**Kick-off memo: electric guitar with vibrato arm**

Stage and studio players ask us for a light six-string electric guitar whose vibrato arm bends whole chords, not just single notes. It is a premium instrument, about 400 a year; sound, feel and finish come before cost.

**Playing**
- Usual 43 mm width at the nut, a scale shorter than the common 648 mm, at least 18 frets.
- String height at the 12th fret adjustable at least from 1.5 to 2.5 mm.
- Two pickup tones to choose from, with volume and tone controls near the right hand.
- Standard 6.35 mm mono plug, no battery. It will stand beside loud amplifiers and stage lighting.

**Vibrato**
- Pressed to its stop, the arm lowers every string by a whole tone (200 cents), within 20 cents.
- On release, pitch returns within 3 cents.
- Bending one string by hand must not detune the others.
- Owners who also want the pitch to rise can set that up with a hand tool.
- No more than 30 N at the arm's end in the playing position. It survives a careless 50 N push.

**Size and mass**
- 3.3 kg at most; body no thicker than 55 mm without fittings.
- Fits a case 1,100 x 400 x 120 mm inside, arm fitted.

**Strings and surroundings**
- Ball-end steel strings, 0.25, 0.33, 0.43, 0.66, 0.91 and 1.17 mm. Balls are 3.8 mm across with a 2 mm bore. Allow 470 N for all six.
- Vans, stages and heated rooms: the neck will move with humidity, and ordinary hand tools must correct it.

**Making it**
We are a small instrument workshop with woodworking, metal-cutting, laser, winding and finishing equipment. Local firms cast, mould, form sheet, make springs, heat-treat and plate for us, and the music trade's catalogues are open to us.

Please come back with a layout, the pieces and how each is made, and an honest verdict on every target above.

---

## What the strings and the hand ask

Six strings pull about 440 N at pitch; I design for 470 N. That load bends the neck, turns the vibrato and tries to slide it along the top. The other load case is 50 N on the end of the arm.

I choose a 632 mm scale with 21 frets. The neck meets the body at the 16th fret, and a cutaway on the treble side opens the higher ones.

## Light, but firm under the bridge

| Choice | Option | Result |
|---|---|---|
| Body | Solid ash, 46 mm deep | 5.2 litres x 0.65 kg = 3.4 kg before neck or fittings: too heavy |
| | Hollow with a full-length centre block | Block of 0.6 kg (spruce) to 0.9 kg (maple): uses all the mass allowance or exceeds it |
| | **Hollow, with bars, plate and posts** | 2.9 kg complete |
| Vibrato | One round bar for all strings | Paying out 0.64 mm, the thinnest string falls about 120 cents and the thickest about 390 |
| | Floating, balanced on springs | One bent string detunes the rest |
| | **A cam for each string, held on a stop** | Strings fall together; rest position is fixed |

The shell has 8 mm sides and a 5 mm back. Solid blocks remain at the neck, strap screws and jack. The top is 4.5 mm thick and has no sound hole, since an open body would feed back more readily.

Two spruce bars run under the top. Between them, a 13 mm maple plate reaches under both bridge and vibrato, so their fixings bite into more than the thin top. Two 10 mm soundposts stand between this plate and the back. They help to carry the bridge's load of about 90 N (440 N x (sin 11° + sin 1°)) into the back.

## Six strings down together

A whole tone takes 20.6 % off a string's tension. The thinnest string is stretched by 0.665 % over about 760 mm, so it needs 0.00665 x 760 x 0.206 = 1.04 mm of slack. I allow 1.085 mm, since the neck springs back a little as the pull falls. The wound strings stretch in their cores; the thickest needs about 0.36 mm.

One camshaft gives each string its own radius. Cam diameters run from 5.5 to 19.8 mm, and all strings should reach a whole tone near 6.2°.

The weakest section is the 5.5 mm cam beside a bearing: 235 N x 15.6 mm / 16.3 mm³ = 225 MPa. Mild steel would have no margin, so the shaft is hardened 42CrMo4 in ball bearings. The 19.8 mm cam cannot pass the 16 mm bearing seat. It is a separate ring, keyed by its string pin.

Strings leave the cams 18 to 25 mm above the top, higher than the saddle's 17 mm, and would lift off it. Six rollers hold them down. Each turns on a common axle, so a moving string does not have to scrape over a fixed bar. At the other end the nut is a PTFE-filled hard resin, over which strings slide back more freely than over rosewood. Unlike acetal, it can be glued to the neck.

## A rest position that a bent string cannot move

The strings turn the shaft with 2.5 N m. A spring under the crank answers with 3.3 N m and holds a stop screw against the frame. Bending the thinnest string by a whole tone adds 69 N x 0.26 x 10 mm = 0.18 N m, well inside the 0.8 N m reserve.

Arm force, 152 mm from the shaft:
- start: 0.8 N m / 0.152 m = 5 N;
- end of stroke: (4.85 - 2.0) N m / 0.152 m = 19 N.

Backing the stop screw off 1.5 turns lets the arm raise pitch too. The guitar is then retuned, and the crank floats 0.8 N m / 0.25 N m per degree = 3° higher. That leaves 3° of rise, about 80 cents. The dive screw must go 1 mm lower to keep the whole tone.

The arm is 5 mm stainless 420. A 50 N push at 129 mm gives 525 MPa, so it is hardened after bending. It swivels in a bronze bush.

An M5 screw through the crank, the dive screw, ends the stroke on the frame. A 2.5 mm hex key reaches it from above, beside the hub, and sets it to the fitted strings. Weak thread locker then keeps it from turning; each new setting needs a fresh drop. A fixed stop would have to wait until 7.5° for strings with thinner cores. There this set has fallen by about 235 to 275 cents and lost 23.8 to 27.2 % of its tension. At 6.1° it loses 6.1 / 7.5 of that, 19.3 to 22.1 %, and falls by 186 to 217 cents.

A 50 N push loads the screw with (7.6 + 2.0 - 4.85) N m / 0.018 m = 260 N. If it is backed off too far, the hub's stem meets a post inside the spring at 7.5°.

## Neck and bridge that can be set

String pull about 11.5 mm from the neck's neutral axis bows it by roughly 0.4 mm: 5,400 N mm x 382² / (8 x 10,000 x 25,750). A 5 mm truss rod, 8 mm below the fretboard joint, pulls it back: 1,800 N takes out 0.6 mm, with 28 MPa on the end grain. A 4 mm hex key reaches its nut under a cover on the head.

A rod that only pulls could do no more than go slack against back-bow. So this nut, turned the other way, meets a steel stop and pushes the rod. With 800 N about 4.5 mm below the neutral axis, it bows the neck forward by 800 x 4.5 x 382² / (8 x 10,000 x 25,750) = 0.25 mm. The strings add their 0.4 mm, which makes 0.65 mm against back-bow. Standing free, the rod would buckle at about 340 N, but its 6 mm channel holds it. The stop spreads the push over 42 mm² of end grain, at 19 MPa.

The bridge stands on two bolts. The upper thumbwheels set its height; the lower ones lock the bolts on their inserts. It moves 1 mm down or 4 mm up, half of that at the 12th fret. The saddle's curved edge sets each string's length.

## Quiet signal without a battery

Two magnetic pickups feed a three-way selector, volume and tone controls and the jack. Earthed aluminium housings and screened cables keep out electric fields, but each pickup's single coil still picks up magnetic hum. The housings' long walls are 1.2 mm and slit, to limit eddy currents.

## Pieces and how they are made

At 400 a year, routing and machining avoid the cost of moulds and dies.

| Pieces | Material | Process and what it asks |
|---|---|---|
| Shell | Ash | Routed from two sides; 10.5 mm cavity corners |
| Top | Maple | Carved on both sides; flat rim for gluing |
| Binding | Maple | Seven 0.5 mm veneers glued on a form |
| Bars, posts; plate | Spruce; maple | Routed or sawn, grain lengthways |
| Neck; fretboard | Mahogany; rosewood | Routed without undercuts; fret slots sawn |
| Inlays; pickguard; access plate; rod stop | Acrylic; acetate; aluminium 5052; mild steel | Laser cut, one thickness each |
| Vibrato frame, crank, pickup housings | Aluminium 6061 | Milled; tool radii inside |
| Camshaft, top cam | 42CrMo4 | Turned and hardened; shaft journals ground |
| Rollers; bush; hub | Brass; phosphor bronze; stainless 303 | Turned, with bores and faces in one chucking |
| Bridge base; saddle; nut | Steel C45; acetal; PTFE-filled resin blank from the music trade | Milled; open string grooves; nut roughened underneath for its glue |
| Arm; truss rod | Stainless 420; steel C45 | Cut, then bent or threaded; bend radius over 1.5 diameters |
| Vibrato spring; pickup height springs | Spring steel; stainless 304 | Coiled |
| Inserts, thumbwheels, strap buttons; keepers, rod plate, pickup bases; bobbins, knobs; pickup rings, head veneer | Brass, stainless 303; mild steel, nickel silver; plastics; rosewood | Turned; laser cut; milled, turned; routed |

Tuners, fret wire, bearings, strings, controls, jack, magnets and standard screws are bought.

## Order of assembly

1. Glue bars and plate under the top; stand posts and dowels in the shell; close the body and bind it.
2. Build the neck with its rod, fretboard, frets and nut; glue it in; finish the wood.
3. Glue on the pickguard; fit pickups, then jack and controls through the back; solder; close the access plate.
4. Fit the bridge. Build the vibrato on the bench and screw it down.
5. Fit tuners, strap buttons and strings; set up, the dive screw last.

## Check against the memo

| Target | Verdict |
|---|---|
| Nut, scale, frets | Met: 43 mm; 632 mm (under 648); 21 (at least 18) |
| 12th-fret height | Met: 1.2 to 3.7 mm (1.5 to 2.5 asked), set at 1.7 |
| Two tones, controls, plug, no battery | Met: two pickups, volume and tone, 6.35 mm jack, all passive |
| Loud stage, hum | To be tested, with feedback; the single coils will pick up some magnetic hum, which a second, reversed coil in each pickup would cancel |
| Whole tone at the stop, within 20 cents | Met by calculation: about 186 to 217 cents with the dive screw at 6.1°; each string's fall to be measured, and its cam's diameter corrected if it strays |
| Return within 3 cents | To be tested; estimate 2 to 6 with a rosewood nut, so it may miss even with the PTFE-filled one; a roller nut must then replace it |
| Bent string leaves others alone | Met at the vibrato with the stop set: 0.18 N m against 0.6 N m in reserve at 470 N; flex of neck and top to be tested |
| Upward pitch by hand tool | Met: about 80 cents, by 2.5 mm hex key |
| Arm force | Met: 5 to 19 N of 30 N |
| 50 N push | To be tested; 525 MPa relies on the arm's hardening |
| Mass; body depth | Met: 2.9 kg of 3.3 kg; 46 mm of 55 mm |
| Case | Met: about 990 x 342 x 102 mm in 1,100 x 400 x 120 mm |
| Ball-end strings | Met: 3.8 mm balls in 4.2 mm cams, 2 mm bores on 1.75 mm pins; nut slots 0.4 to 1.25 mm |
| 470 N string pull | Met at the camshaft: 225 MPa, some 340 at its fillets, against about 900 MPa yield; long-term creep of neck and top to be tested |
| Neck correction | Met by calculation: a 4 mm hex key takes out forward bow up to about 0.6 mm, and back-bow up to about 0.65 mm |
| Premium cost | Not costed |

The whole tone has only 3 cents to spare, and one screw sets all six strings. Strings with other cores need another angle, and may spread beyond the 20 cents.

Other trade-offs:
- With the stop backed off, one bent string detunes the others again. Can you accept that for owners who choose the rise? Until you answer, this stays open.
- The spring has no adjuster.
- The closed aluminium pickup faces cost treble, an estimated 6 dB at 3 kHz. You put sound before cost, so they must change: thin nickel silver would lose less.
- The flat inlays do not follow the fretboard's camber. The widest stands 0.2 mm proud at its outer edge, below the 1.3 mm frets. For a premium feel they must be 0.2 mm thicker and sanded flush.

design.py (build123d, millimetres) builds the pieces and their assembly, and ends with product, the parts list, where each made piece names the folder of its shop programs. Its other words: bodies: what moves as one, the first standing still; joins: how the copies of a body hold; joints: a tree, each at 0 in the pose drawn; stops: copies that meet at the end of a range; springs: their two ends; cables: drawn only; order: each copy with the way it comes from, and how far; show: about six seconds of the product at work; stands: false if it is held, hung or bolted down; yearly: how many are made in a year; spec: the ratings, loads, sizes and flows of such a product. Part 1 of 2:

FILE: design.py
"""Hollow-body electric guitar with a camshaft vibrato.

Guitar coordinates: X toward the treble side, Y from the saddle toward the nut, Z out of the top's crown.
"""
from functools import cache
from math import asin, atan2, cos, degrees, hypot, radians, sin, sqrt, tan

from build123d import *


# Body
SHOULDER, TAIL = 250, -195
CORNERS = [(-27.2, 270, 0), (-27.2, 225, 16), (-94, 259, 25), (-132, 260, 31), (-136, 200, 130), (-97, 84, 85),
           (-165, -27, 130), (-177, -136, 115), (-68, TAIL, 175), (70, TAIL, 225), (190, -140, 95), (163, -40, 145),
           (97, 69, 80), (136, 164, 48), (130, 198, 29), (111, 204, 0),
           (76, 152, 36), (34, 205, 65), (27.2, 239, 80), (27.2, 270, 0)]  # x, y and radius of each corner
HORN = 15  # the corner at which the two binding strips meet
TOP, BINDING, BINDING_ROUND = 4.5, 3.5, 2
BINDING_PLIES = 7  # veneers of 0.5, glued up on a form
DEPTH, RIM, BACK, WALL, BACK_ROUND, CAVITY_ROUND = 46, 12, 5, 8, 4, 10.5
FLAT, ARCH = 60, 1100  # half width of the top's flat middle and radius of its arch
FOREARM, FOREARM_TURN, FOREARM_FALL, FOREARM_BLEND = (-125, -85, -2), 18, 9, 150
TENON_W, TENON_END, TENON_DEPTH, TENON_ROUND, TENON_ROOT = 36, 180, 30, 6.5, 4.2
BAR_W, BAR_H, BAR_L, BAR_TIP, BAR_X, BAR_LEAN = 8, 14, 320, 4, 55, 3.8
PLATE_T, PLATE_SPAN, PATCH_T, PATCH_SPAN = 13, (-135, 22), 3, (60, 132)
POST_D, POST_SOCKET, POSTS = 10, 2, [(-22, -5), (22, -5)]
DOWEL_D, DOWEL_L, DOWEL_UP, DOWELS = 6, 20, 7, [(-26, 195), (9, -182)]  # they locate the top on neck block and tail block
ACCESS_L, ACCESS_W, ACCESS_T, ACCESS_LIP, BOSS_D, BOSS_H = 185, 64, 1.5, 12.5, 14, 13
ACCESS = Pos(103, -54, -DEPTH) * Rot(0, 0, 18)
ACCESS_SCREWS = [(x, y) for x in (-27, 27) for y in (-45, 45)]
GUARD_T = 1.5
GUARD = [(28.6, 205), (39.5, 187.5), (51, 177), (63.5, 169), (69.5, 118.5), (84.5, 58), (101.5, 14.5), (103, -3),
         (90, -11.5), (69, -4), (43.5, 16), (30.5, 30)]
STRAP_D, STRAP_H, STRAP_WAIST, STRAP_SCREW, SIDE_Z = 11, 11.5, 6.5, 30, -26
STRAPS_NEAR, JACK_NEAR = [(-94, 258), (0, TAIL)], (135, -161)
PILOT, CLEAR = 1.4, 2.2  # for 2 mm wood screws
JACK_D, JACK_WALL, JACK_WASHER = 12, 11, 1  # long-bush socket for a 6.35 mm mono plug, with its nut outside

# Neck, in coordinates that are tilted with it; its gluing face is z = 0
SCALE, FRETS, NUT_W, NUT_L, BOARD_END, END_W, BOARD_T = 632, 21, 43, 5, 178, 56.5, 6
NECK_TILT, NECK_RISE, HEAD_TILT, HEAD_T, VENEER = 1, 2.5, 9, 13, 2
NECK_DEPTHS, SHAFT, FLARE_END, HEEL_DEPTH, VOLUTE_AT, VOLUTE_R = (18, 15.5), (315, 622), 679, 40, 17, 15
CAMBER = {-1: 240, 1: 360}  # fretboard radius on the bass and the treble side
FRET_W, FRET_H = 2.7, 1.3
TANG, SLOT_W, SLOT_DEPTH = 1.6, 0.6, 1.9  # the tang fills its sawn slot, and its barbs bite 0.15 a side
INLAYS = {3: (10, 15), 5: (10.3, 14), 7: (10.6, 13), 9: (11, 12), 12: (11.4, 10.5), 15: (11.8, 9), 17: (12, 8),
          19: (12.4, 7), 21: (12.6, 5.6)}  # fret: width and height of each half
INLAY_GAP, INLAY_PLAY, INLAY_T, INLAY_FLOOR = 2.4, 0.1, 1.5, 4.3  # flat, not sanded to the camber
HEAD_EDGE = [[(-NUT_W / 2, 0), (-22.8, 9), (-27, 18), (-32, 25), (-36, 29.5)],
             [(-36, 29.5), (-35.5, 36), (-30.6, 65), (-24.6, 96), (-18.6, 122), (-15, 135), (-8.2, 144), (0.5, 146.7), (9.3, 144), (18, 137), (23.7, 130)],
             [(23.7, 130), (21, 122), (19.4, 113), (21.4, 97), (29.2, 63), (36.5, 32), (37.5, 22)],
             [(37.5, 22), (30.3, 17.5), (23.7, 10), (NUT_W / 2, 0)]]
TUNER_FIRST, TUNER_PITCH, TUNER_LEAN, TUNER_HOLE = {-1: (-22.8, 39), 1: (23.2, 30)}, 36, 11, 10
WORM_Y, WORM_Z, TUNER_TAB, TUNER_RATIO, STRING_HOLE = 3, -6.5, 12.5, 16, 20.5
KEY_TURNS = [55, 50, 0, 0, 55, 25]
COVER_T, COVER_BEVEL, COVER_SCREWS = 2, 1, [(-7, 10), (7, 10), (0, 54)]
ROD_D, ROD_Z, CHANNEL_W, ANCHOR_Y, ANCHOR_D, ANCHOR_H = 5, -8, 6, 215, 12, 14
ROD_SEAT, ROD_NUT_D, ROD_NUT_L, ROD_NUT_THREAD, ROD_KEY, ROD_SOCKET = SCALE + NUT_L, 7.5, 14, 9.5, 4, 4.5
ROD_PLATE_W, ROD_PLATE_T, ROD_PLATE_SPAN, KEY_SLOT = 11, 2, (-4.2, 7), [(ROD_NUT_D + 0.4, 6, 30), (12, 25, 47)]  # takes the short arm of an ISO 2936 hex key
ROD_STOP_W, ROD_STOP_SPAN, ROD_STOP_SLOT = 13, (-3.8, 4.6), 5
ROD_STOP_AT = ROD_SEAT + ROD_PLATE_T + ROD_NUT_L + 0.5  # the nut turns free for 0.5 between pulling and pushing
ROD_SPAN, ROD_THREADS = (ANCHOR_Y - 5, ROD_SEAT + 8.5), (14, 20)
FILLER_SPAN, FILLER_H = (ANCHOR_Y + 7, ROD_SEAT), 5.4

# Strings, from bass to treble
GAUGES = [1.17, 0.91, 0.66, 0.43, 0.33, 0.25]
NUT_PITCH, SADDLE_PITCH, CAM_PITCH, POLE_PITCH = 7.3, 10.6, 10.2, 10.4
NUT_ACTION, SADDLE_ACTION = 0.3, 3.1  # over the frets, which leaves 1.7 at the 12th
GROOVE, SADDLE_GROOVE = 0.7, 1.3  # crests over the strings' undersides
NUT_SLOTS, SADDLE_SLOT = [1.25, 1, 0.75, 0.5, 0.4, 0.4], 1.5  # each string slides on the floor of its slot
SETBACKS = [-4.4, -2.9, -1.9, -3.4, -2.6, -1.3]  # behind the scale's end, so that each fretted octave is true

# Bridge
BRIDGE_Y, BOLT_X, BRIDGE_END, BRIDGE_BACK, BRIDGE_BEVEL = -6.7, 37.4, 7.2, -18, 0.6  # placed by the scale length and the setbacks
WHEEL_D = 16
BRIDGE_Z, BRIDGE_T, WHEEL_T = 7, 4, 2.5
SADDLE_W, SADDLE_BACK, SADDLE_FALL, SADDLE_SCREWS = 61, -14.5, 12, [(-21.5, -9.5), (21.5, -9.5)]
SADDLE_SEAT, SADDLE_SHIFT = 2, 2
INSERT_D, INSERT_L, INSERT_FLANGE, INSERT_LIP = 9, 13, 12, 1

# Vibrato
FRAME_IN, FRAME_OUT, FRAME_ROUND, FOOT_ROUND = 29, 42.5, 1, 3.5
FRAME_T, ROLLER_Z, CAM_Z = 8, 13, 15
FRAME_SCREWS, OVAL_Y, OVAL = [(-35.7, -65.5), (32.7, -26.5), (-28.6, -119), (28.6, -119)], -126, (15.5, 4.5)
ROLLER_Y, ROLLER_BLOCK, ROLLER_D, ROLLER_PITCH, AXLE_D = -49.5, 8, 9, 9.6, 5
CAM_Y, CAM_BLOCK, COLLAR_D, CAM_W = -99, 10.5, 12.7, 4.2
CAM_DS, CAM_ROOT = [5.5, 9, 11.9, 7.4, 11.5, 19.8], 1
DIVE, DIVE_END, RISE = 6.1, 7.5, 6  # degrees down to the dive screw and to the post, and up once the stop screw is backed off
JOURNAL_D, BEARING_D, BEARING_W, BEARING_PRESS, BEARING_FLANGE = 8, 16, 5, 0.01, (18, 1.1)  # F688 bearings
SEAT_D, SHAFT_LEAD, SHIM, SQUARE, END_TAP, END_WASHER = 10, 0.3, 1, 6, 9, (9, 0.8)
PIN_D, PIN_FREE, PIN_OUT, PIN_LS, AXLE_TAP = 1.5, 1.75, 4.5, [8] * 5 + [12], 7.5
PIN_DIP, PIN_TURNS = 15, [90, 0, 0, 0, 0, 0]  # the balls lie under their strings, and the low E's hole on the shaft's neutral axis
CRANK_IN, CRANK_OUT, CRANK_HEEL, CRANK_R, CRANK_BEVEL, CRANK_ROUND, PIVOT_X, LEVER = 44.6, 55.7, 7, 13, 0.8, 5, 38.5, 24.5
CRANK_TOP, CRANK_UNDER, CRANK_FOOT, FOOT_BEVEL, SPIGOT_D, SPIGOT_Z = 15, 7.5, -13, 0.5, 14.4, 3.5  # from the camshaft's axis
STOP_Z, STOP_L, LUG_X, LUG_Y = -9.5, 20, 54.5, 13.5  # without the stop screw the crank swings up past the lug and frees spring and hub nut
DIVE_SCREW, DIVE_SCREW_L = (51.5, 16), 20  # it stands in the crank, beside the hub, and meets the top of the frame's lug
SPRING_D, SPRING_WIRE, SPRING_FLOOR, SPRING_PRELOAD, DIVE_POST = 20, 2.5, 2.5, 5.5, 8
BUSH_D, BUSH_L, BUSH_FLANGE, BUSH_RECESS = 11, 12, (16, 1.6), 1.3
HUB_D, HUB_CONE, HUB_BOSS, HUB_H = 24.5, 3.5, 9, 5
HUB_JOURNAL, HUB_JOURNAL_L, HUB_STEM, HUB_L = 9, BUSH_L - 0.3, 6, 22
ARM_SOCKET, ARM_PIN, ARM_PIN_AT = 15, (2, 8), 3
ARM_D, ARM_LEG, ARM_KNEE, ARM_REACH, ARM_SWEEP, ARM_TURN, ARM_END, ARM_POSE = 5, ARM_SOCKET + 1, 8, 22, 200, 17, 41, 18.5
CAP_D, CAP_NECK, CAP_L, CAP_SOCKET, FERRULE_D, FERRULE_L = 11, 8, 25, 15, 7, 3

# Pickups and controls
PICKUPS = {"neck": (152.5, 6), "bridge": (39, 9)}  # place and height of the ring
RING_L, RING_W, RING_BOW, RING_ROUND, RING_BEVEL, HEIGHT_X = 102.5, 39.5, 70, 7, 0.8, 44.8
RING_SCREWS, RING_SCREW_Z = [(x, y) for x in (-43.3, 43.3) for y in (-15.5, 15.5)], 5.5
HOUSING_L, HOUSING_W, HOUSING_BEVEL, PICKUP_PROUD, POLE_D = 80, 26.5, 0.8, 2.5, 4
SWIRL_BALL, SWIRL_DEPTH = 20, 0.25  # the engine turning is cut as shallow dimples
HOUSING_H, ROOF, BASE_T, CLAMP_X, LEAD_X, GROMMET_D, EAR_W, SPRING_SEAT = 20, 0.8, 3, 37.6, 32.5, 3.2, 8, 4
HOUSING_WALL, SLIT_W, SLIT_H = 1.2, 0.5, 17  # thin and slit inside the ring, against eddy currents
BOBBIN_L, BOBBIN_W, CORE_W, FLANGE, WINDING = 70, 19, 6.5, 1.5, 5
KEEPER, MAGNET, CLAMP_TAP, HEIGHT_SPRING_D, HEIGHT_WIRE = (60, 8, 4), (50, 5, 3), 6, 4.8, 0.6
VOLUME_AT, TONE_AT, SWITCH_AT, EARTH_AT = (87, 4), (109, -54), (124, -111), (36, -92)
POT_HOLE, SWITCH_HOLE, POT_SHAFT = 9.6, 12.2, 6  # 3/8 inch and M12 bushes
KNOB_D, KNOB_TOP, KNOB_H, TIP_D, TIP_L = 22, 19.5, 16, 9.5, 14
KNOB_Z, KNOB_SKIRT, KNOB_RECESS, KNOB_BORE, KNOB_SCREW, TIP_Z, TIP_THREAD = 2.2, 16, 3.5, 12, 7.5, 13, 9

UP, DOWN = (Align.CENTER, Align.CENTER, Align.MIN), (Align.CENTER, Align.CENTER, Align.MAX)
ALONG_X, ALONG_Y, FLIP = Rot(0, 90, 0), Rot(-90, 0, 0), Rot(0, 180, 0)
NECK = Pos(0, SHOULDER, NECK_RISE) * Rot(-NECK_TILT, 0, 0) * Pos(0, -SHOULDER)
HEAD_Y = SCALE + NUT_L
HEAD = Pos(0, HEAD_Y) * Rot(-HEAD_TILT, 0, 0)
TUNERS = [(side, HEAD * Pos(*TUNER_FIRST[side]) * Rot(0, 0, side * TUNER_LEAN) * Pos(0, n * TUNER_PITCH))
          for side, row in ((-1, (0, 1, 2)), (1, (2, 1, 0))) for n in row]
BARS = [Pos(side * BAR_X, 0, -TOP) * Rot(0, 0, -side * BAR_LEAN) for side in (-1, 1)]
BOLTS = [(-BOLT_X, BRIDGE_Y), (BOLT_X, BRIDGE_Y)]
CONTROL_HOLES = [(POT_HOLE, VOLUME_AT), (POT_HOLE, TONE_AT), (SWITCH_HOLE, SWITCH_AT)]
BRIDGE_TOP = BRIDGE_Z + BRIDGE_T
SADDLE_H = (NECK * Pos(0, 0, BOARD_T + FRET_H + SADDLE_ACTION)).position.Z - BRIDGE_TOP
NUT_H = BOARD_T + FRET_H + NUT_ACTION
POST_L = DEPTH - BACK - TOP - PLATE_T + 2 * POST_SOCKET
CRANK_X = (CRANK_IN + CRANK_OUT) / 2
SQUARE_SPAN = CRANK_IN - SHIM / 2, CRANK_OUT - END_WASHER[1] - 0.5
HUB_Z = CRANK_TOP - BUSH_RECESS + BUSH_FLANGE[1]
SPRING_L = CAM_Z + CRANK_UNDER - SPRING_FLOOR
DIVE_TOP = CAM_Z + (HUB_Z - HUB_L) * cos(radians(DIVE_END)) - (LEVER + HUB_STEM / 2 - 0.6) * sin(radians(DIVE_END))
DIVE_TIP = (FRAME_T - CAM_Z + (DIVE_SCREW[1] + 2.5) * sin(radians(DIVE))) / cos(radians(DIVE))  # the dive screw's lower end, from the camshaft's axis
STOP_TURN = (LUG_Y - (LUG_Y + (STOP_Z - 2.5) * sin(radians(RISE))) / cos(radians(RISE))) / 0.8 * 360  # backs the stop screw off for the rise
BOBBIN_H = HOUSING_H - ROOF - KEEPER[2]
HEIGHT_SPRING_L = HOUSING_H - PICKUP_PROUD - SPRING_SEAT


def across(pitch):
    return [(n - 2.5) * pitch for n in range(6)]


def fret_y(n):
    return SCALE * 2 ** (-n / 12)


def half_width(y):
    return (NUT_W + (END_W - NUT_W) * (SCALE - y) / (SCALE - BOARD_END)) / 2


def camber(x):
    radius = CAMBER[1 if x > 0 else -1]
    return sqrt(radius ** 2 - x ** 2) - radius


def on_top(x, y):
    """A place on the treble side of the arch, with Z square to it."""
    return Pos(FLAT, y, -ARCH) * Rot(0, degrees(asin((x - FLAT) / ARCH)), 0) * Pos(0, 0, ARCH)


def on_side(x, y):
    """The nearest place on the body's side, with Z pointing out of it."""
    _, spot, _ = plan().wire().distance_to_with_closest_points((x, y, 0))
    out = plan().wire().tangent_at(spot).cross(Vector(0, 0, 1))
    out *= -1 if plan().face().is_inside(spot + out) else 1
    return Plane(spot + Vector(0, 0, SIDE_Z), x_dir=(0, 0, 1), z_dir=out).location


def rounded(corners):
    """A face from corners (x, y, radius)."""
    with BuildSketch() as sketch:
        with BuildLine():
            FilletPolyline([c[:2] for c in corners], radius=[c[2] for c in corners], close=True)
        make_face()
    return sketch.sketch


def mirrored(corners):
    return [(-x, y, r) for x, y, r in corners[::-1]]


def turned(*corners):
    """A solid of revolution about Z from corners (diameter, z) or (diameter, z, radius)."""
    with BuildPart() as part:
        with BuildSketch(Plane.XZ):
            add(rounded([(c[0] / 2, c[1], c[2] if len(c) > 2 else 0) for c in corners]))
        revolve(axis=Axis.Z)
    return part.part


# ---------------------------------------------------------------- body

@cache
def plan(inset=0):
    with BuildSketch() as sketch:
        add(rounded(CORNERS))
        if inset:
            offset(amount=-inset, kind=Kind.INTERSECTION)
        with Locations((0, SHOULDER)):
            Rectangle(70, 40, align=(Align.CENTER, Align.MIN), mode=Mode.SUBTRACT)
    return sketch.sketch


@cache
def cavity():
    """The hollow, which leaves blocks for the neck, the strap screws and the jack"""
    grown = 2 * CAVITY_ROUND
    with BuildSketch() as sketch:
        add(plan(WALL + CAVITY_ROUND))
        with Locations((0, SHOULDER)):
            RectangleRounded(TENON_W + 32 + grown, 2 * (SHOULDER - TENON_END + 10) + grown, 16, mode=Mode.SUBTRACT)
        with Locations(*[on_side(*near).position - Vector(0, 0, SIDE_Z) for near in STRAPS_NEAR]):
            Circle(25 + CAVITY_ROUND, mode=Mode.SUBTRACT)
        jack = Plane(on_side(*JACK_NEAR))
        with Locations(Pos(jack.origin.X, jack.origin.Y) * Rot(0, 0, degrees(atan2(jack.z_dir.Y, jack.z_dir.X)))):
            Rectangle(2 * JACK_WALL + grown, 70, mode=Mode.SUBTRACT)
        offset(amount=CAVITY_ROUND)
    return sketch.sketch


@cache
def crown(bevelled=True):
    """All that lies under the arch of the top."""
    reach = 140
    with BuildPart() as part:
        with BuildSketch(Plane.XZ):
            with BuildLine():
                wing = TangentArc((FLAT, 0), (FLAT + reach, sqrt(ARCH ** 2 - reach ** 2) - ARCH), tangent=(1, 0))
                mirror(wing, Plane.YZ)
                Line((-FLAT, 0), (FLAT, 0))
                Polyline(wing @ 1, (FLAT + reach, -30), (-FLAT - reach, -30), (-FLAT - reach, (wing @ 1).Y))
            make_face()
        extrude(amount=280, both=True)
        if bevelled:
            split(bisect_by=Plane(Pos(FOREARM) * Rot(0, 0, FOREARM_TURN) * Rot(0, -FOREARM_FALL, 0)), keep=Keep.BOTTOM)
            fillet(part.edges().filter_by(GeomType.ELLIPSE), FOREARM_BLEND)
    return part.part


def mortise(play=0):
    side, mouth = (TENON_W - play) / 2, TENON_W / 2 + TENON_ROOT + 0.5
    half = [(side, TENON_END + play, TENON_ROUND), (side, SHOULDER, TENON_ROOT), (mouth, SHOULDER, 0), (mouth, SHOULDER + 0.5, 0)]
    return rounded(half + mirrored(half))


def access_outline(margin=0):
    with BuildSketch() as sketch:
        SlotOverall(ACCESS_L + 2 * margin, ACCESS_W + 2 * margin, rotation=90)
    return sketch.sketch


def make_shell():
    floor = BACK - DEPTH
    with BuildPart() as part:
        with BuildSketch(Plane.XY.offset(-DEPTH)):
            add(plan())
        extrude(amount=DEPTH - RIM)
        slab = part.part
        for near in ((0, TAIL), CORNERS[HORN + 2][:2], (0, SHOULDER)):  # the rounds meet in mitres at horn and shoulder
            add(slab.fillet(BACK_ROUND, slab.edges().sort_by_distance((*near, -DEPTH))[:1]), mode=Mode.INTERSECT)
        with BuildSketch(Plane.XY.offset(floor)):
            add(cavity())
        extrude(amount=DEPTH, mode=Mode.SUBTRACT)
        with BuildSketch(Plane.XY.offset(-TENON_DEPTH)):
            add(mortise())
        extrude(amount=DEPTH, mode=Mode.SUBTRACT)
        with Locations(*[(x, y, floor) for x, y in POSTS]):
            Hole(POST_D / 2, POST_SOCKET)
        with Locations(*[(x, y, -RIM) for x, y in DOWELS]):
            Hole(DOWEL_D / 2, DOWEL_L - DOWEL_UP)
        with Locations(*[ACCESS * Pos(x, y) for x, y in ACCESS_SCREWS]):
            Cylinder(BOSS_D / 2, BOSS_H, align=UP)
            Hole(PILOT / 2, BOSS_H - 2)
        extrude(ACCESS * access_outline(0.3), ACCESS_T, mode=Mode.SUBTRACT)
        extrude(ACCESS * access_outline(-ACCESS_LIP), BACK, mode=Mode.SUBTRACT)
        for d, depth, places in side_holes():
            with Locations(*places):
                Hole(d / 2, depth)
    return part.part


def side_holes():
    """Diameter, depth and places of the holes for the strap screws and the jack."""
    return [(2.5, STRAP_SCREW - STRAP_H + 2, [on_side(*near) for near in STRAPS_NEAR]), (JACK_D + 0.2, JACK_WALL + 1, [on_side(*JACK_NEAR)])]


@cache
def carved_top():
    with BuildPart() as hollow:
        with BuildSketch(Plane.XY.offset(-RIM)):
            add(cavity())
        extrude(amount=RIM)
        add(Pos(0, 0, -TOP) * crown(), mode=Mode.INTERSECT)
    with BuildPart() as part:
        with BuildSketch(Plane.XY.offset(-RIM)):
            add(plan(BINDING))
        extrude(amount=RIM + 1)
        add(crown(), mode=Mode.INTERSECT)
        add(hollow.part, mode=Mode.SUBTRACT)
    return part.part

def make_top():
    with BuildPart() as part:
        add(carved_top())
        with BuildSketch():
            add(mortise())
            with Locations(*[(0, y) for y, _ in PICKUPS.values()]):
                add(pickup_outline(1))
        extrude(amount=-RIM, mode=Mode.SUBTRACT)
        for d, spots in through_holes() + [(PILOT, ring_screws())]:
            with Locations(*spots):
                Hole(d / 2, RIM)
        for d, at in CONTROL_HOLES:
            with Locations(on_top(*at)):
                Hole(d / 2, RIM)
        with Locations(*[(x, y, -RIM) for x, y in DOWELS]):
            Hole(DOWEL_D / 2, DOWEL_UP + 0.5)
    return part.part


def through_holes():
    """For the bridge inserts, the vibrato's screws and its earth wire, through top and bridge plate."""
    return [(INSERT_D, BOLTS), (2.8, FRAME_SCREWS), (2, [EARTH_AT])]


def ring_screws():
    return [(x, y + dy) for y, _ in PICKUPS.values() for x, dy in RING_SCREWS]


def mitre():
    before, tip, after = (Vector(c[:2]) for c in CORNERS[HORN - 1:HORN + 2])
    return Plane(tip, x_dir=(0, 0, 1), z_dir=(tip - before).normalized() + (after - tip).normalized())


@cache
def binding():
    """Both strips, mitred at the horn: the long one, then that of the cutaway."""
    with BuildPart() as part:
        with BuildSketch(Plane.XY.offset(-RIM)):
            add(plan())
        extrude(amount=RIM + 1)
        add(crown(), mode=Mode.INTERSECT)
        walls = [f for f in part.faces() if abs(f.normal_at().Z) < 0.01 and f.normal_at() != Vector(0, 1, 0)]
        fillet([e for f in walls for e in f.edges() if min(v.Z for v in e.vertices()) > 0.5 - RIM], BINDING_ROUND)
        with BuildSketch(Plane.XY.offset(-RIM)):
            add(plan(BINDING))
        extrude(amount=RIM + 1, mode=Mode.SUBTRACT)
    with BuildPart() as cutaway:
        with Locations((0, 160, 0)):
            Box(130, 100, 40, align=(Align.MIN, Align.MIN, Align.CENTER))
        split(bisect_by=mitre())
    return part.part - cutaway.part, part.part & cutaway.part


def make_long_binding():
    return binding()[0]


def make_cutaway_binding():
    return binding()[1]

def make_tone_bar():
    with BuildPart() as part:
        with BuildSketch(Plane.YZ):
            add(rounded([(-BAR_L / 2, 0, 0), (-BAR_L / 2, -BAR_TIP, 0), (-BAR_L / 4, -BAR_H, 200), (BAR_L / 4, -BAR_H, 200),
                         (BAR_L / 2, -BAR_TIP, 0), (BAR_L / 2, 0, 0)]))
        extrude(amount=BAR_W / 2, both=True)
    return part.part


def between_bars(span):
    half = [(BAR_X - BAR_W / 2 - 0.2 + y * tan(radians(BAR_LEAN)), y, 6) for y in span]
    return rounded(half + mirrored(half))


def make_bridge_plate():
    with BuildPart() as part:
        extrude(between_bars(PLATE_SPAN), PLATE_T, dir=(0, 0, -1))
        for d, spots in through_holes():
            with Locations(*spots):
                Hole(d / 2)
        with Locations(*[(x, y, -PLATE_T) for x, y in POSTS]):
            Hole(POST_D / 2, POST_SOCKET)
    return part.part


def make_top_patch():
    with BuildPart() as part:
        extrude(between_bars(PATCH_SPAN), PATCH_T, dir=(0, 0, 1))
    return part.part


def make_soundpost():
    with BuildPart() as part:
        Cylinder(POST_D / 2 - 0.05, POST_L, align=UP)
    return part.part


def make_access_plate():
    with BuildPart() as part:
        extrude(access_outline(), ACCESS_T)
        with Locations(*[Pos(x, y) * FLIP for x, y in ACCESS_SCREWS]):
            CounterSinkHole(CLEAR / 2, 2, counter_sink_angle=90)
    return part.part


def guard_outline():
    with BuildSketch() as sketch:
        with BuildLine():
            Spline(GUARD[:4])
            Spline(GUARD[3:11])
            Polyline(*GUARD[10:], GUARD[0])
        make_face()
        fillet(sketch.vertices().sort_by_distance(GUARD[3])[0], 8)
        with Locations(*[(0, y) for y, _ in PICKUPS.values()]):
            add(ring_outline(0.3), mode=Mode.SUBTRACT)
        with Locations(VOLUME_AT):
            Circle(POT_HOLE / 2 + 0.2, mode=Mode.SUBTRACT)
    return sketch.sketch


def make_pickguard():
    with BuildPart() as part:
        extrude(guard_outline(), RIM, both=True)
        add(Pos(0, 0, GUARD_T) * crown(False), mode=Mode.INTERSECT)
        add(crown(False), mode=Mode.SUBTRACT)
    return part.part


def make_strap_button():
    return turned((3.8, 0), (STRAP_D, 0), (STRAP_D, 1.5), (STRAP_WAIST, 5), (STRAP_WAIST, 8), (STRAP_D, 8),
                  (STRAP_D, STRAP_H, 1.5), (7, STRAP_H), (3.8, STRAP_H - 1.6))


# ---------------------------------------------------------------- neck

def board_outline(to=SCALE):
    return rounded([(-half_width(BOARD_END + 1.5), BOARD_END + 1.5, 7), (0, BOARD_END - 0.3, 200), (half_width(BOARD_END + 1.5), BOARD_END + 1.5, 7),
                    (NUT_W / 2, to, 0), (-NUT_W / 2, to, 0)])


def head_outline(shortened=1):
    with BuildSketch() as sketch:
        with BuildLine():
            for run in HEAD_EDGE:
                Spline([(x, y * shortened) for x, y in run])
            Line(HEAD_EDGE[0][0], HEAD_EDGE[-1][-1])
        make_face()
    return sketch.sketch


def neck_section(y):
    """Half axes of the neck's oval back, which swells toward heel and head"""
    heel, head = max(SHAFT[0] - y, 0) / 67, max(y - SHAFT[1], 0) / 45
    depth = NECK_DEPTHS[0] + (NECK_DEPTHS[1] - NECK_DEPTHS[0]) * (y - SHAFT[0]) / (SHAFT[1] - SHAFT[0])
    return half_width(y) + 0.4 + 2 * heel ** 2 + 32 * head ** 2, depth + 45 * heel ** 2 + 14 * head ** 2


def slots(*sizes, radius=2.2):
    """Slots on the centre line, from their width, start and end."""
    with BuildSketch() as sketch:
        for width, start, end in sizes:
            with Locations((0, (start + end) / 2)):
                RectangleRounded(width, end - start, radius)
    return sketch.sketch


@cache
def carved_neck():
    tip = 165
    face, back, volute, ridge = ((HEAD * Pos(0, y, z)).position for y, z in
                                 ((tip, 0), (tip, -HEAD_T), (VOLUTE_AT, -HEAD_T), (VOLUTE_AT - VOLUTE_R, -HEAD_T - VOLUTE_R)))
    with BuildPart() as part:
        for start, end, count in ((SHOULDER - 2, SHAFT[0], 4), (*SHAFT, 2), (SHAFT[1], FLARE_END, 4)):
            for y in (start + (end - start) * n / (count - 1) for n in range(count)):
                with BuildSketch(Plane.XZ.offset(-y)):
                    a, b = neck_section(y)
                    Circle(1)
                    scale(by=(a, b, 1))
            loft()
        with Locations((0, FLARE_END)):
            Box(200, tip, 100, align=(Align.CENTER, Align.MIN, Align.CENTER))
        with Locations((0, SHOULDER + 1)):
            Box(80, 100, 10, align=(Align.CENTER, Align.MAX, Align.CENTER))
        with BuildSketch():
            add(board_outline(HEAD_Y))
            with Locations((0, HEAD_Y)):
                add(head_outline(cos(radians(HEAD_TILT))))
        extrude(amount=60, both=True, mode=Mode.INTERSECT)
        with BuildSketch(Plane.YZ):
            with BuildLine():
                Polyline((ridge.Y, ridge.Z), (ridge.Y, -HEEL_DEPTH), (0, -HEEL_DEPTH), (0, 0), (HEAD_Y, 0), (face.Y, face.Z), (back.Y, back.Z), (volute.Y, volute.Z))
                RadiusArc((ridge.Y, ridge.Z), (volute.Y, volute.Z), VOLUTE_R)
            make_face()
        extrude(amount=60, both=True, mode=Mode.INTERSECT)
        with BuildSketch(Plane(NECK.inverse())):  # seat, shoulder and tenon are square to the body
            Rectangle(100, 2 * SHOULDER)
            add(mortise(0.1), mode=Mode.SUBTRACT)
        extrude(amount=-60, mode=Mode.SUBTRACT)
        with BuildSketch(Plane(NECK.inverse()).offset(-TENON_DEPTH)):
            Rectangle(100, 2 * SHOULDER)
        extrude(amount=-30, mode=Mode.SUBTRACT)
        with BuildSketch(Plane(NECK.inverse())):
            add(mortise(0.1))
        extrude(amount=-TENON_DEPTH)
    return part.part


def make_neck():
    with BuildPart() as part:
        add(carved_neck())
        for sketch, depth in rod_pockets():
            extrude(sketch, depth, dir=(0, 0, -1), mode=Mode.SUBTRACT)
        for d, depth, places in head_holes():
            with Locations(*places):
                Hole(d / 2, depth)
    return part.part


def rod_pockets():
    """Outline and depth of the truss rod's channel, its anchor's hole, and the pockets for nut, hex key, plate and stop"""
    with BuildSketch() as anchor:
        with Locations((0, ANCHOR_Y)):
            Circle(ANCHOR_D / 2 + 0.1)
    floor, (nut_w, _, nut_end) = ROD_D / 2 - ROD_Z + 0.1, KEY_SLOT[0]
    return [(slots((CHANNEL_W, ANCHOR_Y, ROD_SEAT + 4)), floor), (anchor.sketch, ANCHOR_H),
            (slots((nut_w, ROD_SEAT, HEAD_Y + nut_end)), nut_w / 2 - ROD_Z), (Pos(0, HEAD_Y) * slots(KEY_SLOT[1]), floor),
            (slots((ROD_PLATE_W + 2.6, ROD_SEAT, ROD_SEAT + 2.7), radius=1.3), 0.1 - ROD_Z - ROD_PLATE_SPAN[0]),
            (slots((ROD_STOP_W + 2.6, ROD_STOP_AT + ROD_PLATE_T - 2.7, ROD_STOP_AT + ROD_PLATE_T), radius=1.3), nut_w / 2 - ROD_Z)]


def head_holes():
    """Diameter, depth and places of the holes for tuners, cover screws and tuner screws."""
    return [(TUNER_HOLE, HEAD_T + 2, [place for _, place in TUNERS]), (1.6, 7, [HEAD * Pos(*spot) for spot in COVER_SCREWS]),
            (PILOT, 9, [place * Pos(0, TUNER_TAB, -HEAD_T) * FLIP for _, place in TUNERS])]


def make_head_veneer():
    with BuildPart() as part:
        with BuildSketch():
            add(head_outline())
            add(slots(*KEY_SLOT), mode=Mode.SUBTRACT)
        extrude(amount=VENEER)
        with Locations(*[HEAD.inverse() * place for _, place in TUNERS]):
            Hole(TUNER_HOLE / 2)
        with Locations(*COVER_SCREWS):
            Hole(1.2)
    return part.part


def cambered(height, start, end, fall=0):
    """A bar from y = start to end whose top has the fretboard's camber, lies at height at y = 0, and falls along Y."""
    reach, slope = 35, tan(radians(fall))
    with BuildPart() as part:
        with BuildSketch(Plane.XZ.offset(-start)):
            with BuildLine():
                z = height - start * slope
                arcs = [TangentArc((0, z), (side * reach, z + camber(side * reach)), tangent=(side, 0)) for side in CAMBER]
                Polyline(arcs[0] @ 1, (-reach, -20), (reach, -20), arcs[1] @ 1)
            make_face()
        extrude(amount=hypot(1, slope) * (end - start), dir=(0, 1, -slope))
    return part.part


@cache
def fret_strip(*corners):
    """A section, given by corners (y, z, radius) about the fretboard's crown, swept along the camber."""
    with BuildPart() as part:
        for side, radius in CAMBER.items():
            revolve(Plane.YZ * rounded(corners).face(), Axis((0, 0, -radius), (0, side, 0)), degrees(asin(32 / radius)))
    return part.part


def inlay_outline(fret):
    w, h = INLAYS[fret]
    return rounded([(0, -h / 2, 0.6), (0.6 * w, -0.46 * h, 8), (w, -0.3 * h, 0.6), (w, 0.13 * h, 0.6), (0.66 * w, 0.24 * h, 4), (0.27 * w, h / 2, 2), (0, h / 2, 0.6)])


def inlay_places(fret):
    middle = Pos(0, (fret_y(fret) + fret_y(fret - 1)) / 2, INLAY_FLOOR + INLAY_T / 2)
    return [middle * turn * Pos(INLAY_GAP / 2, 0, -INLAY_T / 2) for turn in (FLIP, Rot())]


def make_fretboard():
    slot = fret_strip((-SLOT_W / 2, -SLOT_DEPTH, 0), (SLOT_W / 2, -SLOT_DEPTH, 0), (SLOT_W / 2, 1, 0), (-SLOT_W / 2, 1, 0))
    with BuildPart() as part:
        extrude(board_outline(), BOARD_T + 1, dir=(0, 0, 1))
        add(cambered(BOARD_T, 0, SCALE + 1), mode=Mode.INTERSECT)
        with Locations(*[(0, fret_y(n), BOARD_T) for n in range(1, FRETS + 1)]):
            add(slot, mode=Mode.SUBTRACT)
        with BuildSketch(Plane.XY.offset(INLAY_FLOOR)):
            for fret in INLAYS:
                with Locations((INLAY_GAP / 2, inlay_places(fret)[1].position.Y)):
                    add(inlay_outline(fret))
            offset(amount=INLAY_PLAY)
            mirror(about=Plane.YZ)
        extrude(amount=BOARD_T, mode=Mode.SUBTRACT)
    return part.part


def make_inlay(fret):
    with BuildPart() as part:
        extrude(inlay_outline(fret), INLAY_T, dir=(0, 0, 1))
    return part.part


def make_fret(n):
    """Jumbo fret wire, cut to the board's width, with bevelled ends."""
    half, w, t = half_width(fret_y(n)), FRET_W / 2, SLOT_W / 2
    with BuildPart() as part:
        add(fret_strip((-t, -TANG, 0), (t, -TANG, 0), (t, 0, 0), (w, 0, 0), (w, FRET_H, 1.2), (-w, FRET_H, 1.2), (-w, 0, 0), (-t, 0, 0)))
        with BuildSketch(Plane.XZ):
            Polygon((-half, -5), (half, -5), (half, camber(half)), (half - 2, camber(half) + 3.5), (2 - half, camber(-half) + 3.5), (-half, camber(-half)), align=None)
        extrude(amount=FRET_W, both=True, mode=Mode.INTERSECT)
    return part.part


def nut_grooves():
    """For each string, the place of its centre where it leaves the nut."""
    return [Pos(x, 0, NUT_H + camber(x) + d / 2) * Rot(-HEAD_TILT, 0, 0) for x, d in zip(across(NUT_PITCH), GAUGES)]


def saddle_grooves():
    return [Pos(x, y, SADDLE_H + camber(x) + d / 2) * Rot(SADDLE_FALL, 0, 0) for x, y, d in zip(across(SADDLE_PITCH), SETBACKS, GAUGES)]


def make_nut():
    with BuildPart() as part:
        Box(NUT_W, NUT_L, 2 * NUT_H, align=(Align.CENTER, Align.MIN, Align.MIN))
        add(cambered(NUT_H + GROOVE, -1, NUT_L + 1, HEAD_TILT), mode=Mode.INTERSECT)
        for place, gauge, width in zip(nut_grooves(), GAUGES, NUT_SLOTS):
            with Locations(place * Pos(0, 0, -gauge / 2)):
                Box(width, 3 * NUT_L, 2 * GROOVE, align=UP, mode=Mode.SUBTRACT)
    return part.part


def make_rod_cover():
    with BuildPart() as part:
        half = [(8.7, 0.5, 1.2), (11.5, 16, 4), (10, 38, 100), (6, 59, 30)]
        extrude(rounded(half + [(0, 71, 2)] + mirrored(half)), COVER_T, dir=(0, 0, 1))
        chamfer(part.edges().group_by(Axis.Z)[-1], COVER_BEVEL)
        with Locations(*COVER_SCREWS):
            Hole(1.2)
    return part.part


def make_truss_rod():
    with BuildPart() as part:
        Cylinder(ROD_D / 2, ROD_SPAN[1] - ROD_SPAN[0], align=UP)
    return part.part


def make_rod_anchor():
    with BuildPart() as part:
        Cylinder(ANCHOR_D / 2, ANCHOR_H - 0.5, align=UP)
        with Locations(Pos(0, 0, ANCHOR_H + ROD_Z) * ALONG_Y):
            Hole(ROD_D / 2, ANCHOR_D)
    return part.part


def make_rod_plate():
    with BuildPart() as part:
        with BuildSketch():
            with Locations((0, -sum(ROD_PLATE_SPAN) / 2)):
                RectangleRounded(ROD_PLATE_W, ROD_PLATE_SPAN[1] - ROD_PLATE_SPAN[0], 1)
            Circle(ROD_D / 2 + 0.2, mode=Mode.SUBTRACT)
        extrude(amount=ROD_PLATE_T)
    return part.part


def make_rod_stop():
    """The rod's nut pushes against it to bow the neck forward. The hex key drops in through its open top"""
    with BuildPart() as part:
        with BuildSketch():
            with Locations((0, -sum(ROD_STOP_SPAN) / 2)):
                RectangleRounded(ROD_STOP_W, ROD_STOP_SPAN[1] - ROD_STOP_SPAN[0], 1)
            with Locations((0, -ROD_STOP_SLOT)):
                SlotOverall(3 * ROD_STOP_SLOT, ROD_STOP_SLOT, rotation=90, mode=Mode.SUBTRACT)
        extrude(amount=ROD_PLATE_T)
    return part.part


def make_rod_nut():
    with BuildPart() as part:
        add(turned((ROD_D, 0), (ROD_NUT_D, 0), (ROD_NUT_D, ROD_NUT_L), (4.2, ROD_NUT_L), (4.2, ROD_NUT_THREAD), (ROD_D, ROD_NUT_THREAD)))
        with BuildSketch(Plane.XY.offset(ROD_NUT_L)):
            RegularPolygon(ROD_KEY / 2, 6, major_radius=False)
        extrude(amount=-ROD_SOCKET, mode=Mode.SUBTRACT)
    return part.part


def make_filler_strip():
    with BuildPart() as part:
        Box(CHANNEL_W, FILLER_SPAN[1] - FILLER_SPAN[0], FILLER_H)
    return part.part


# ---------------------------------------------------------------- bridge

def make_bridge_base():
    front, end = BRIDGE_Y + BRIDGE_END, BOLT_X + BRIDGE_END
    half = [(26, BRIDGE_BACK + 0.8, 40), (end, BRIDGE_Y - 5.7, BRIDGE_END - 0.2), (end, front, BRIDGE_END - 0.2)]
    with BuildPart() as part:
        extrude(rounded([(0, BRIDGE_BACK - 0.2, 400)] + half + mirrored(half)), BRIDGE_T, dir=(0, 0, 1))
        chamfer(part.edges().group_by(Axis.Z)[-1], BRIDGE_BEVEL)
        with Locations(*BOLTS):
            Hole(2.65)
        with Locations(*SADDLE_SCREWS):
            Hole(1.25)
    return part.part


def make_saddle():
    edge = [(-SADDLE_W / 2, SETBACKS[0] - 0.6), *zip(across(SADDLE_PITCH), SETBACKS), (SADDLE_W / 2, SETBACKS[-1] + 0.2)]
    with BuildPart() as part:
        with BuildSketch() as outline:
            with BuildLine():
                Spline(edge)
                Polyline(edge[-1], (SADDLE_W / 2, SADDLE_BACK), (-SADDLE_W / 2, SADDLE_BACK), edge[0])
            make_face()
            fillet(outline.vertices(), 2)
        extrude(amount=2 * SADDLE_H, dir=(0, 0, 1))
        add(cambered(SADDLE_H + SADDLE_GROOVE, SADDLE_BACK - 1, 2, -SADDLE_FALL), mode=Mode.INTERSECT)
        for place, gauge in zip(saddle_grooves(), GAUGES):
            with BuildSketch(Plane(place * ALONG_Y)):
                with Locations((0, gauge / 2 - SADDLE_SLOT)):
                    SlotOverall(2 * SADDLE_SLOT, SADDLE_SLOT, rotation=90)
            extrude(amount=16, both=True, mode=Mode.SUBTRACT)
        for width, floor in ((2.7, 0), (5.1, SADDLE_SEAT)):
            with BuildSketch(Plane.XY.offset(floor)):
                with Locations(*SADDLE_SCREWS):
                    SlotCenterToCenter(SADDLE_SHIFT, width, rotation=90)
            extrude(amount=2 * SADDLE_H, mode=Mode.SUBTRACT)
    return part.part


def make_thumbwheel():
    """Knurled. On each bolt the upper one carries the base, and the lower one locks the bolt on its insert"""
    return make_ring(5, WHEEL_D, WHEEL_T)


def make_bridge_insert():
    d = INSERT_D + 0.08  # knurled
    return turned((5, -INSERT_L), (d - 1, -INSERT_L), (d, 0.5 - INSERT_L), (d, 0), (INSERT_FLANGE, 0), (INSERT_FLANGE, INSERT_LIP), (5, INSERT_LIP))

# ---------------------------------------------------------------- vibrato

def frame_outline():
    tail, nose = [(FRAME_IN, -112, 4), (18, -118.5, 14)], ROLLER_Y + ROLLER_BLOCK
    with BuildSketch() as sketch:
        add(rounded([(-FRAME_OUT, nose, 1.5), (-FRAME_OUT, -114, 2), (0, -156, 46), (FRAME_OUT, -114, 2), (FRAME_OUT, -36, 10), (37.8, -19.5, 5.8),
                     (25.2, -21.3, 5.8), (FRAME_IN, -36, 10), *tail, (0, -113, 30), *mirrored(tail), (-FRAME_IN, nose, 1.5)]))
        boss = SPRING_D / 2 + 2.8
        left, near, far = PIVOT_X - boss, CAM_Y + LUG_Y, CAM_Y + LEVER + boss
        add(rounded([(left, near, 10.8), (LUG_X, near, 1.5), (LUG_X, far, 15.5), (left, far, 12.5)]))  # spring seat and the stop's lug, under the crank
        fillet(sketch.vertices().filter_by(lambda v: FRAME_IN - 0.1 < v.X < FRAME_OUT + 0.1 and near - 0.1 < v.Y < far + 0.1), FOOT_ROUND)
        with Locations((0, OVAL_Y)):
            Ellipse(*OVAL, mode=Mode.SUBTRACT)
    return sketch.sketch


@cache
def carved_frame():
    blocks = []
    for y, z, r in ((CAM_Y, CAM_Z, CAM_BLOCK), (ROLLER_Y, ROLLER_Z, ROLLER_BLOCK)):
        blocks += [(y - r, FRAME_T, FOOT_ROUND), (y - r, z + r, r - 0.1), (y + r, z + r, r - 0.1), (y + r, FRAME_T, FOOT_ROUND)]
    with BuildPart() as part:
        with BuildSketch(Plane.YZ):
            add(rounded([(0, 0, 0), (-150, 0, 0), (-150, FRAME_T, 0), *blocks, (0, FRAME_T, 0)]))
        extrude(amount=60, both=True)
        extrude(frame_outline(), 30, dir=(0, 0, 1), mode=Mode.INTERSECT)
        walls = part.faces().filter_by(lambda f: f.bounding_box().min.Z < 0.1)
        fillet((part.faces() - walls).edges().filter_by(lambda e: e in walls.edges()), FRAME_ROUND)
    return part.part


def make_vibrato_frame():
    with BuildPart() as part:
        add(carved_frame())
        with Locations((PIVOT_X, CAM_Y + LEVER, SPRING_FLOOR)):
            Cylinder(SPRING_D / 2 + 0.3, FRAME_T, align=UP, mode=Mode.SUBTRACT)
            Cylinder(DIVE_POST / 2, DIVE_TOP - SPRING_FLOOR, align=UP)
        with Locations(*[(x, y, FRAME_T) for x, y in FRAME_SCREWS]):
            CounterSinkHole(2.15, 4, counter_sink_angle=90)
        for d, y, z in ((BEARING_D - BEARING_PRESS, CAM_Y, CAM_Z), (AXLE_D + 0.1, ROLLER_Y, ROLLER_Z)):
            with Locations(Pos(0, y, z) * ALONG_X):
                Hole(d / 2)
    return part.part

def shaft_steps(stock=0):
    """Diameter, start and end of each length of the camshaft, which lies along its Z."""
    inner, collar, top_cam = FRAME_OUT + BEARING_FLANGE[1] - BEARING_W, FRAME_IN - 0.5, across(CAM_PITCH)[5] - CAM_W / 2
    journal = JOURNAL_D - 0.005 + stock  # ground to g5: it slides into the bearings, and the end screws clamp their inner rings
    return [(journal, 0.2 - inner - BEARING_W, -inner), (SEAT_D, -inner, -collar), (COLLAR_D, -collar, top_cam), (SEAT_D - 0.03, top_cam, inner),
            (journal, inner, SQUARE_SPAN[0]), (JOURNAL_D - 0.3, *SQUARE_SPAN)]


def pin_feet():
    """Where each string pin leaves its cam, about the camshaft."""
    return [Rot(0, 0, -turn) * Pos(0, d / 2, z) * ALONG_Y for z, d, turn in zip(across(CAM_PITCH), CAM_DS, PIN_TURNS)]


def pin_places():
    """The inner end of each string pin."""
    return [foot * Pos(0, 0, PIN_OUT - length) for foot, length in zip(pin_feet(), PIN_LS)]


def stepped_shaft(stock=0):
    with BuildPart() as part:
        for d, start, end in shaft_steps(stock):
            with Locations((0, 0, start)):
                Cylinder(d / 2, end - start, align=UP)
        ends = part.edges().filter_by(GeomType.CIRCLE).sort_by(Axis.Z)
        chamfer([ends[0], ends[-1]], SHAFT_LEAD + stock / 2)
    return part.part


def shaft_square():
    with BuildSketch() as sketch:
        Rectangle(SQUARE - 0.04, SQUARE - 0.04, rotation=PIN_DIP)
    return sketch.sketch


def make_camshaft():
    with BuildPart() as part:
        add(stepped_shaft())
        with BuildSketch(Plane.XZ) as grooves:
            for z, d in zip(across(CAM_PITCH), CAM_DS[:5]):
                with Locations((d / 2, z)):
                    Rectangle(COLLAR_D, CAM_W, align=(Align.MIN, Align.CENTER))
            fillet(grooves.vertices().group_by(Axis.X)[0], CAM_ROOT)
        revolve(axis=Axis.Z, mode=Mode.SUBTRACT)
        with BuildSketch(Plane.XY.offset(SQUARE_SPAN[0])):
            Circle(JOURNAL_D)
            add(shaft_square(), mode=Mode.SUBTRACT)
        extrude(amount=CRANK_OUT, mode=Mode.SUBTRACT)
        for z, d, core in ((shaft_steps()[0][1], 5, 4.2), (SQUARE_SPAN[1], 4, 3.3)):
            with Locations((0, 0, z)):
                Hole(d / 2, END_TAP)
                Hole(core / 2, END_TAP + 2.5)
        with Locations(*pin_places()):
            Cylinder(PIN_D / 2, COLLAR_D, align=UP, mode=Mode.SUBTRACT)
    return part.part


def make_top_cam():
    """The thinnest string's cam is too large to pass the bearing's seat; its string pin keys it to the shaft"""
    with BuildPart() as part:
        Cylinder(CAM_DS[5] / 2, CAM_W)
        Hole(SEAT_D / 2)
        with Locations(ALONG_Y):
            Cylinder(PIN_D / 2, CAM_DS[5], align=UP, mode=Mode.SUBTRACT)
    return part.part


def make_roller():
    d, half = ROLLER_D, ROLLER_PITCH / 2 - 0.05
    return turned((AXLE_D + 0.2, -half), (d - 0.6, -half), (d, 0.3 - half), (d, half - 0.3), (d - 0.6, half), (AXLE_D + 0.2, half))


def make_roller_axle():
    with BuildPart() as part:
        Cylinder(AXLE_D / 2, 2 * FRAME_OUT)
        with Locations((0, 0, -FRAME_OUT), (0, 0, FRAME_OUT)):
            Hole(1.5, AXLE_TAP)
            Hole(1.25, AXLE_TAP + 2)
    return part.part


def crank_outline():
    near, far, left = LEVER - CRANK_R, LEVER + CRANK_R, PIVOT_X - CRANK_R
    return rounded([(CRANK_IN, -CRANK_HEEL, 1), (CRANK_OUT, -CRANK_HEEL, 1), (CRANK_OUT, far, 17), (left, far, CRANK_R - 0.1), (left, near, CRANK_R - 0.1), (CRANK_IN, near, 4.5)])


def make_crank():
    with BuildPart() as part:
        with BuildSketch(Plane.XY.offset(CRANK_UNDER)):
            add(crank_outline())
        extrude(amount=CRANK_TOP - CRANK_UNDER)
        chamfer(part.edges().group_by(Axis.Z)[-1], CRANK_BEVEL)
        with BuildSketch(Plane.YZ):
            add(rounded([(-CRANK_HEEL, 0, 0), (50, 0, 0), (50, CRANK_TOP, 0), (-CRANK_HEEL, CRANK_TOP, CRANK_ROUND)]))
        extrude(amount=60, both=True, mode=Mode.INTERSECT)
        with BuildSketch(Plane.XY.offset(CRANK_FOOT)):
            with Locations((CRANK_X, 0)):
                RectangleRounded(CRANK_OUT - CRANK_IN, 2 * CRANK_HEEL, 1)
        extrude(amount=CRANK_UNDER - CRANK_FOOT)
        chamfer(part.edges().group_by(Axis.Z)[0], FOOT_BEVEL)
        with Locations((PIVOT_X, LEVER, SPIGOT_Z)):
            Cylinder(SPIGOT_D / 2, CRANK_UNDER - SPIGOT_Z, align=UP)
        with Locations((PIVOT_X, LEVER, CRANK_TOP)):
            CounterBoreHole(BUSH_D / 2, BUSH_FLANGE[0] / 2 + 0.2, BUSH_RECESS)
        with Locations(Pos(CRANK_OUT, 0) * ALONG_X):
            CounterBoreHole(SQUARE / 2 + 0.1, END_WASHER[0] / 2 + 0.25, END_WASHER[1])
            Box(SQUARE, SQUARE, CRANK_OUT - CRANK_IN, align=DOWN, mode=Mode.SUBTRACT)
        with Locations(Pos(CRANK_X, 0, STOP_Z) * ALONG_Y):
            Hole(2.5, CRANK_HEEL)
        with Locations((*DIVE_SCREW, CRANK_TOP)):
            Hole(2.5, CRANK_TOP - CRANK_UNDER + 1)
    return part.part


def make_pivot_bush():
    d, (flange, thick) = BUSH_D + 0.03, BUSH_FLANGE
    return turned((HUB_JOURNAL, -BUSH_L), (d - 0.4, -BUSH_L), (d, 0.5 - BUSH_L), (d, -thick), (flange, -thick), (flange, 0), (HUB_JOURNAL, 0))


def make_arm_hub():
    journal, bore = HUB_JOURNAL - 0.05, HUB_H - ARM_SOCKET
    with BuildPart() as part:
        add(turned((0, -HUB_L), (HUB_STEM - 1.2, -HUB_L), (HUB_STEM, 0.6 - HUB_L), (HUB_STEM, -HUB_JOURNAL_L), (journal, -HUB_JOURNAL_L), (journal, 0),
                   (HUB_D, 0), (HUB_D, 1), (HUB_BOSS, HUB_CONE), (HUB_BOSS, HUB_H), (ARM_D + 0.1, HUB_H), (ARM_D + 0.1, bore), (0, bore)))
        with Locations(Pos(0, 0, bore + ARM_PIN_AT) * ALONG_Y):
            Hole(ARM_PIN[0] / 2, HUB_JOURNAL)
    return part.part


@cache
def arm_path():
    with BuildLine() as path:
        leg = Line((0, 0, 0), (0, 0, ARM_LEG))
        knee = TangentArc(leg @ 1, (0, ARM_KNEE, ARM_LEG + ARM_KNEE), tangent=(0, 0, 1))
        reach = Line(knee @ 1, knee @ 1 + Vector(0, ARM_REACH))
        turn = radians(ARM_TURN)
        bow = TangentArc(reach @ 1, reach @ 1 + Vector(cos(turn) - 1, sin(turn)) * ARM_SWEEP, tangent=(0, 1, 0))
        Line(bow @ 1, bow @ 1 + (bow % 1) * ARM_END)
    return path.wire()


def make_arm():
    with BuildPart() as part:
        with BuildSketch():
            Circle(ARM_D / 2)
        sweep(path=arm_path())
        with Locations(Pos(0, 0, ARM_PIN_AT) * ALONG_Y):
            Hole(ARM_PIN[0] / 2, ARM_D)
    return part.part


def make_arm_cap():
    return turned((ARM_D + 0.1, 0), (CAP_NECK, 0), (CAP_D + 0.3, CAP_L, 3), (0, CAP_L), (0, CAP_SOCKET + 1), (ARM_D + 0.1, CAP_SOCKET + 1))


def make_ferrule():
    return turned((ARM_D + 0.1, 0), (FERRULE_D - 0.8, 0), (FERRULE_D, 0.4), (FERRULE_D, FERRULE_L), (ARM_D + 0.1, FERRULE_L))


def make_vibrato_spring():
    """Its 3.3 N m at rest outweigh the strings' 2.5 N m, and keep the stop screw on the frame's lug."""
    return make_ring(SPRING_D - 2 * SPRING_WIRE, SPRING_D, SPRING_L)


# ---------------------------------------------------------------- pickups and controls

def pickup_outline(play=0):
    """The base plate with its two ears."""
    with BuildSketch() as sketch:
        SlotOverall(HOUSING_L + 2 * play, HOUSING_W + 2 * play)
        SlotCenterToCenter(2 * HEIGHT_X, EAR_W + 2 * play)
    return sketch.sketch


def ring_outline(play=0):
    """Its ends are bowed."""
    with BuildSketch() as sketch:
        Rectangle(2 * RING_L, RING_W + 2 * play)
        for side in (-1, 1):
            with Locations((side * (RING_L / 2 - RING_BOW), 0)):
                Circle(RING_BOW + play, mode=Mode.INTERSECT)
        fillet(sketch.vertices().filter_by(lambda v: abs(v.Y) > 1), RING_ROUND + play)
    return sketch.sketch


def make_pickup_ring(where):
    height = PICKUPS[where][1]
    with BuildPart() as part:
        with BuildSketch():
            add(ring_outline())
        extrude(amount=height)
        chamfer(part.edges().group_by(Axis.Z)[-1], RING_BEVEL)
        with BuildSketch():
            SlotOverall(HOUSING_L + 0.6, HOUSING_W + 0.6)
        extrude(amount=height, mode=Mode.SUBTRACT)
        with Locations(*[(x, y, RING_SCREW_Z) for x, y in RING_SCREWS]):
            CounterSinkHole(CLEAR / 2, 2, counter_sink_angle=90)
            Cylinder(2, height, align=UP, mode=Mode.SUBTRACT)
        with Locations((-HEIGHT_X, 0), (HEIGHT_X, 0)):
            Hole(1.6)
            Hole(2.6, height - SPRING_SEAT)
    return part.part


def swirls():
    step, straight = POLE_PITCH / 2, (HOUSING_L - HOUSING_W) / 2
    grid = [(i * step, j * 5) for j in range(-2, 3) for i in range(-7, 8) if j or i % 2 == 0 or abs(i) > 5]
    return [(x, y) for x, y in grid if hypot(max(abs(x) - straight, 0), y) < HOUSING_W / 2 - 3.2]
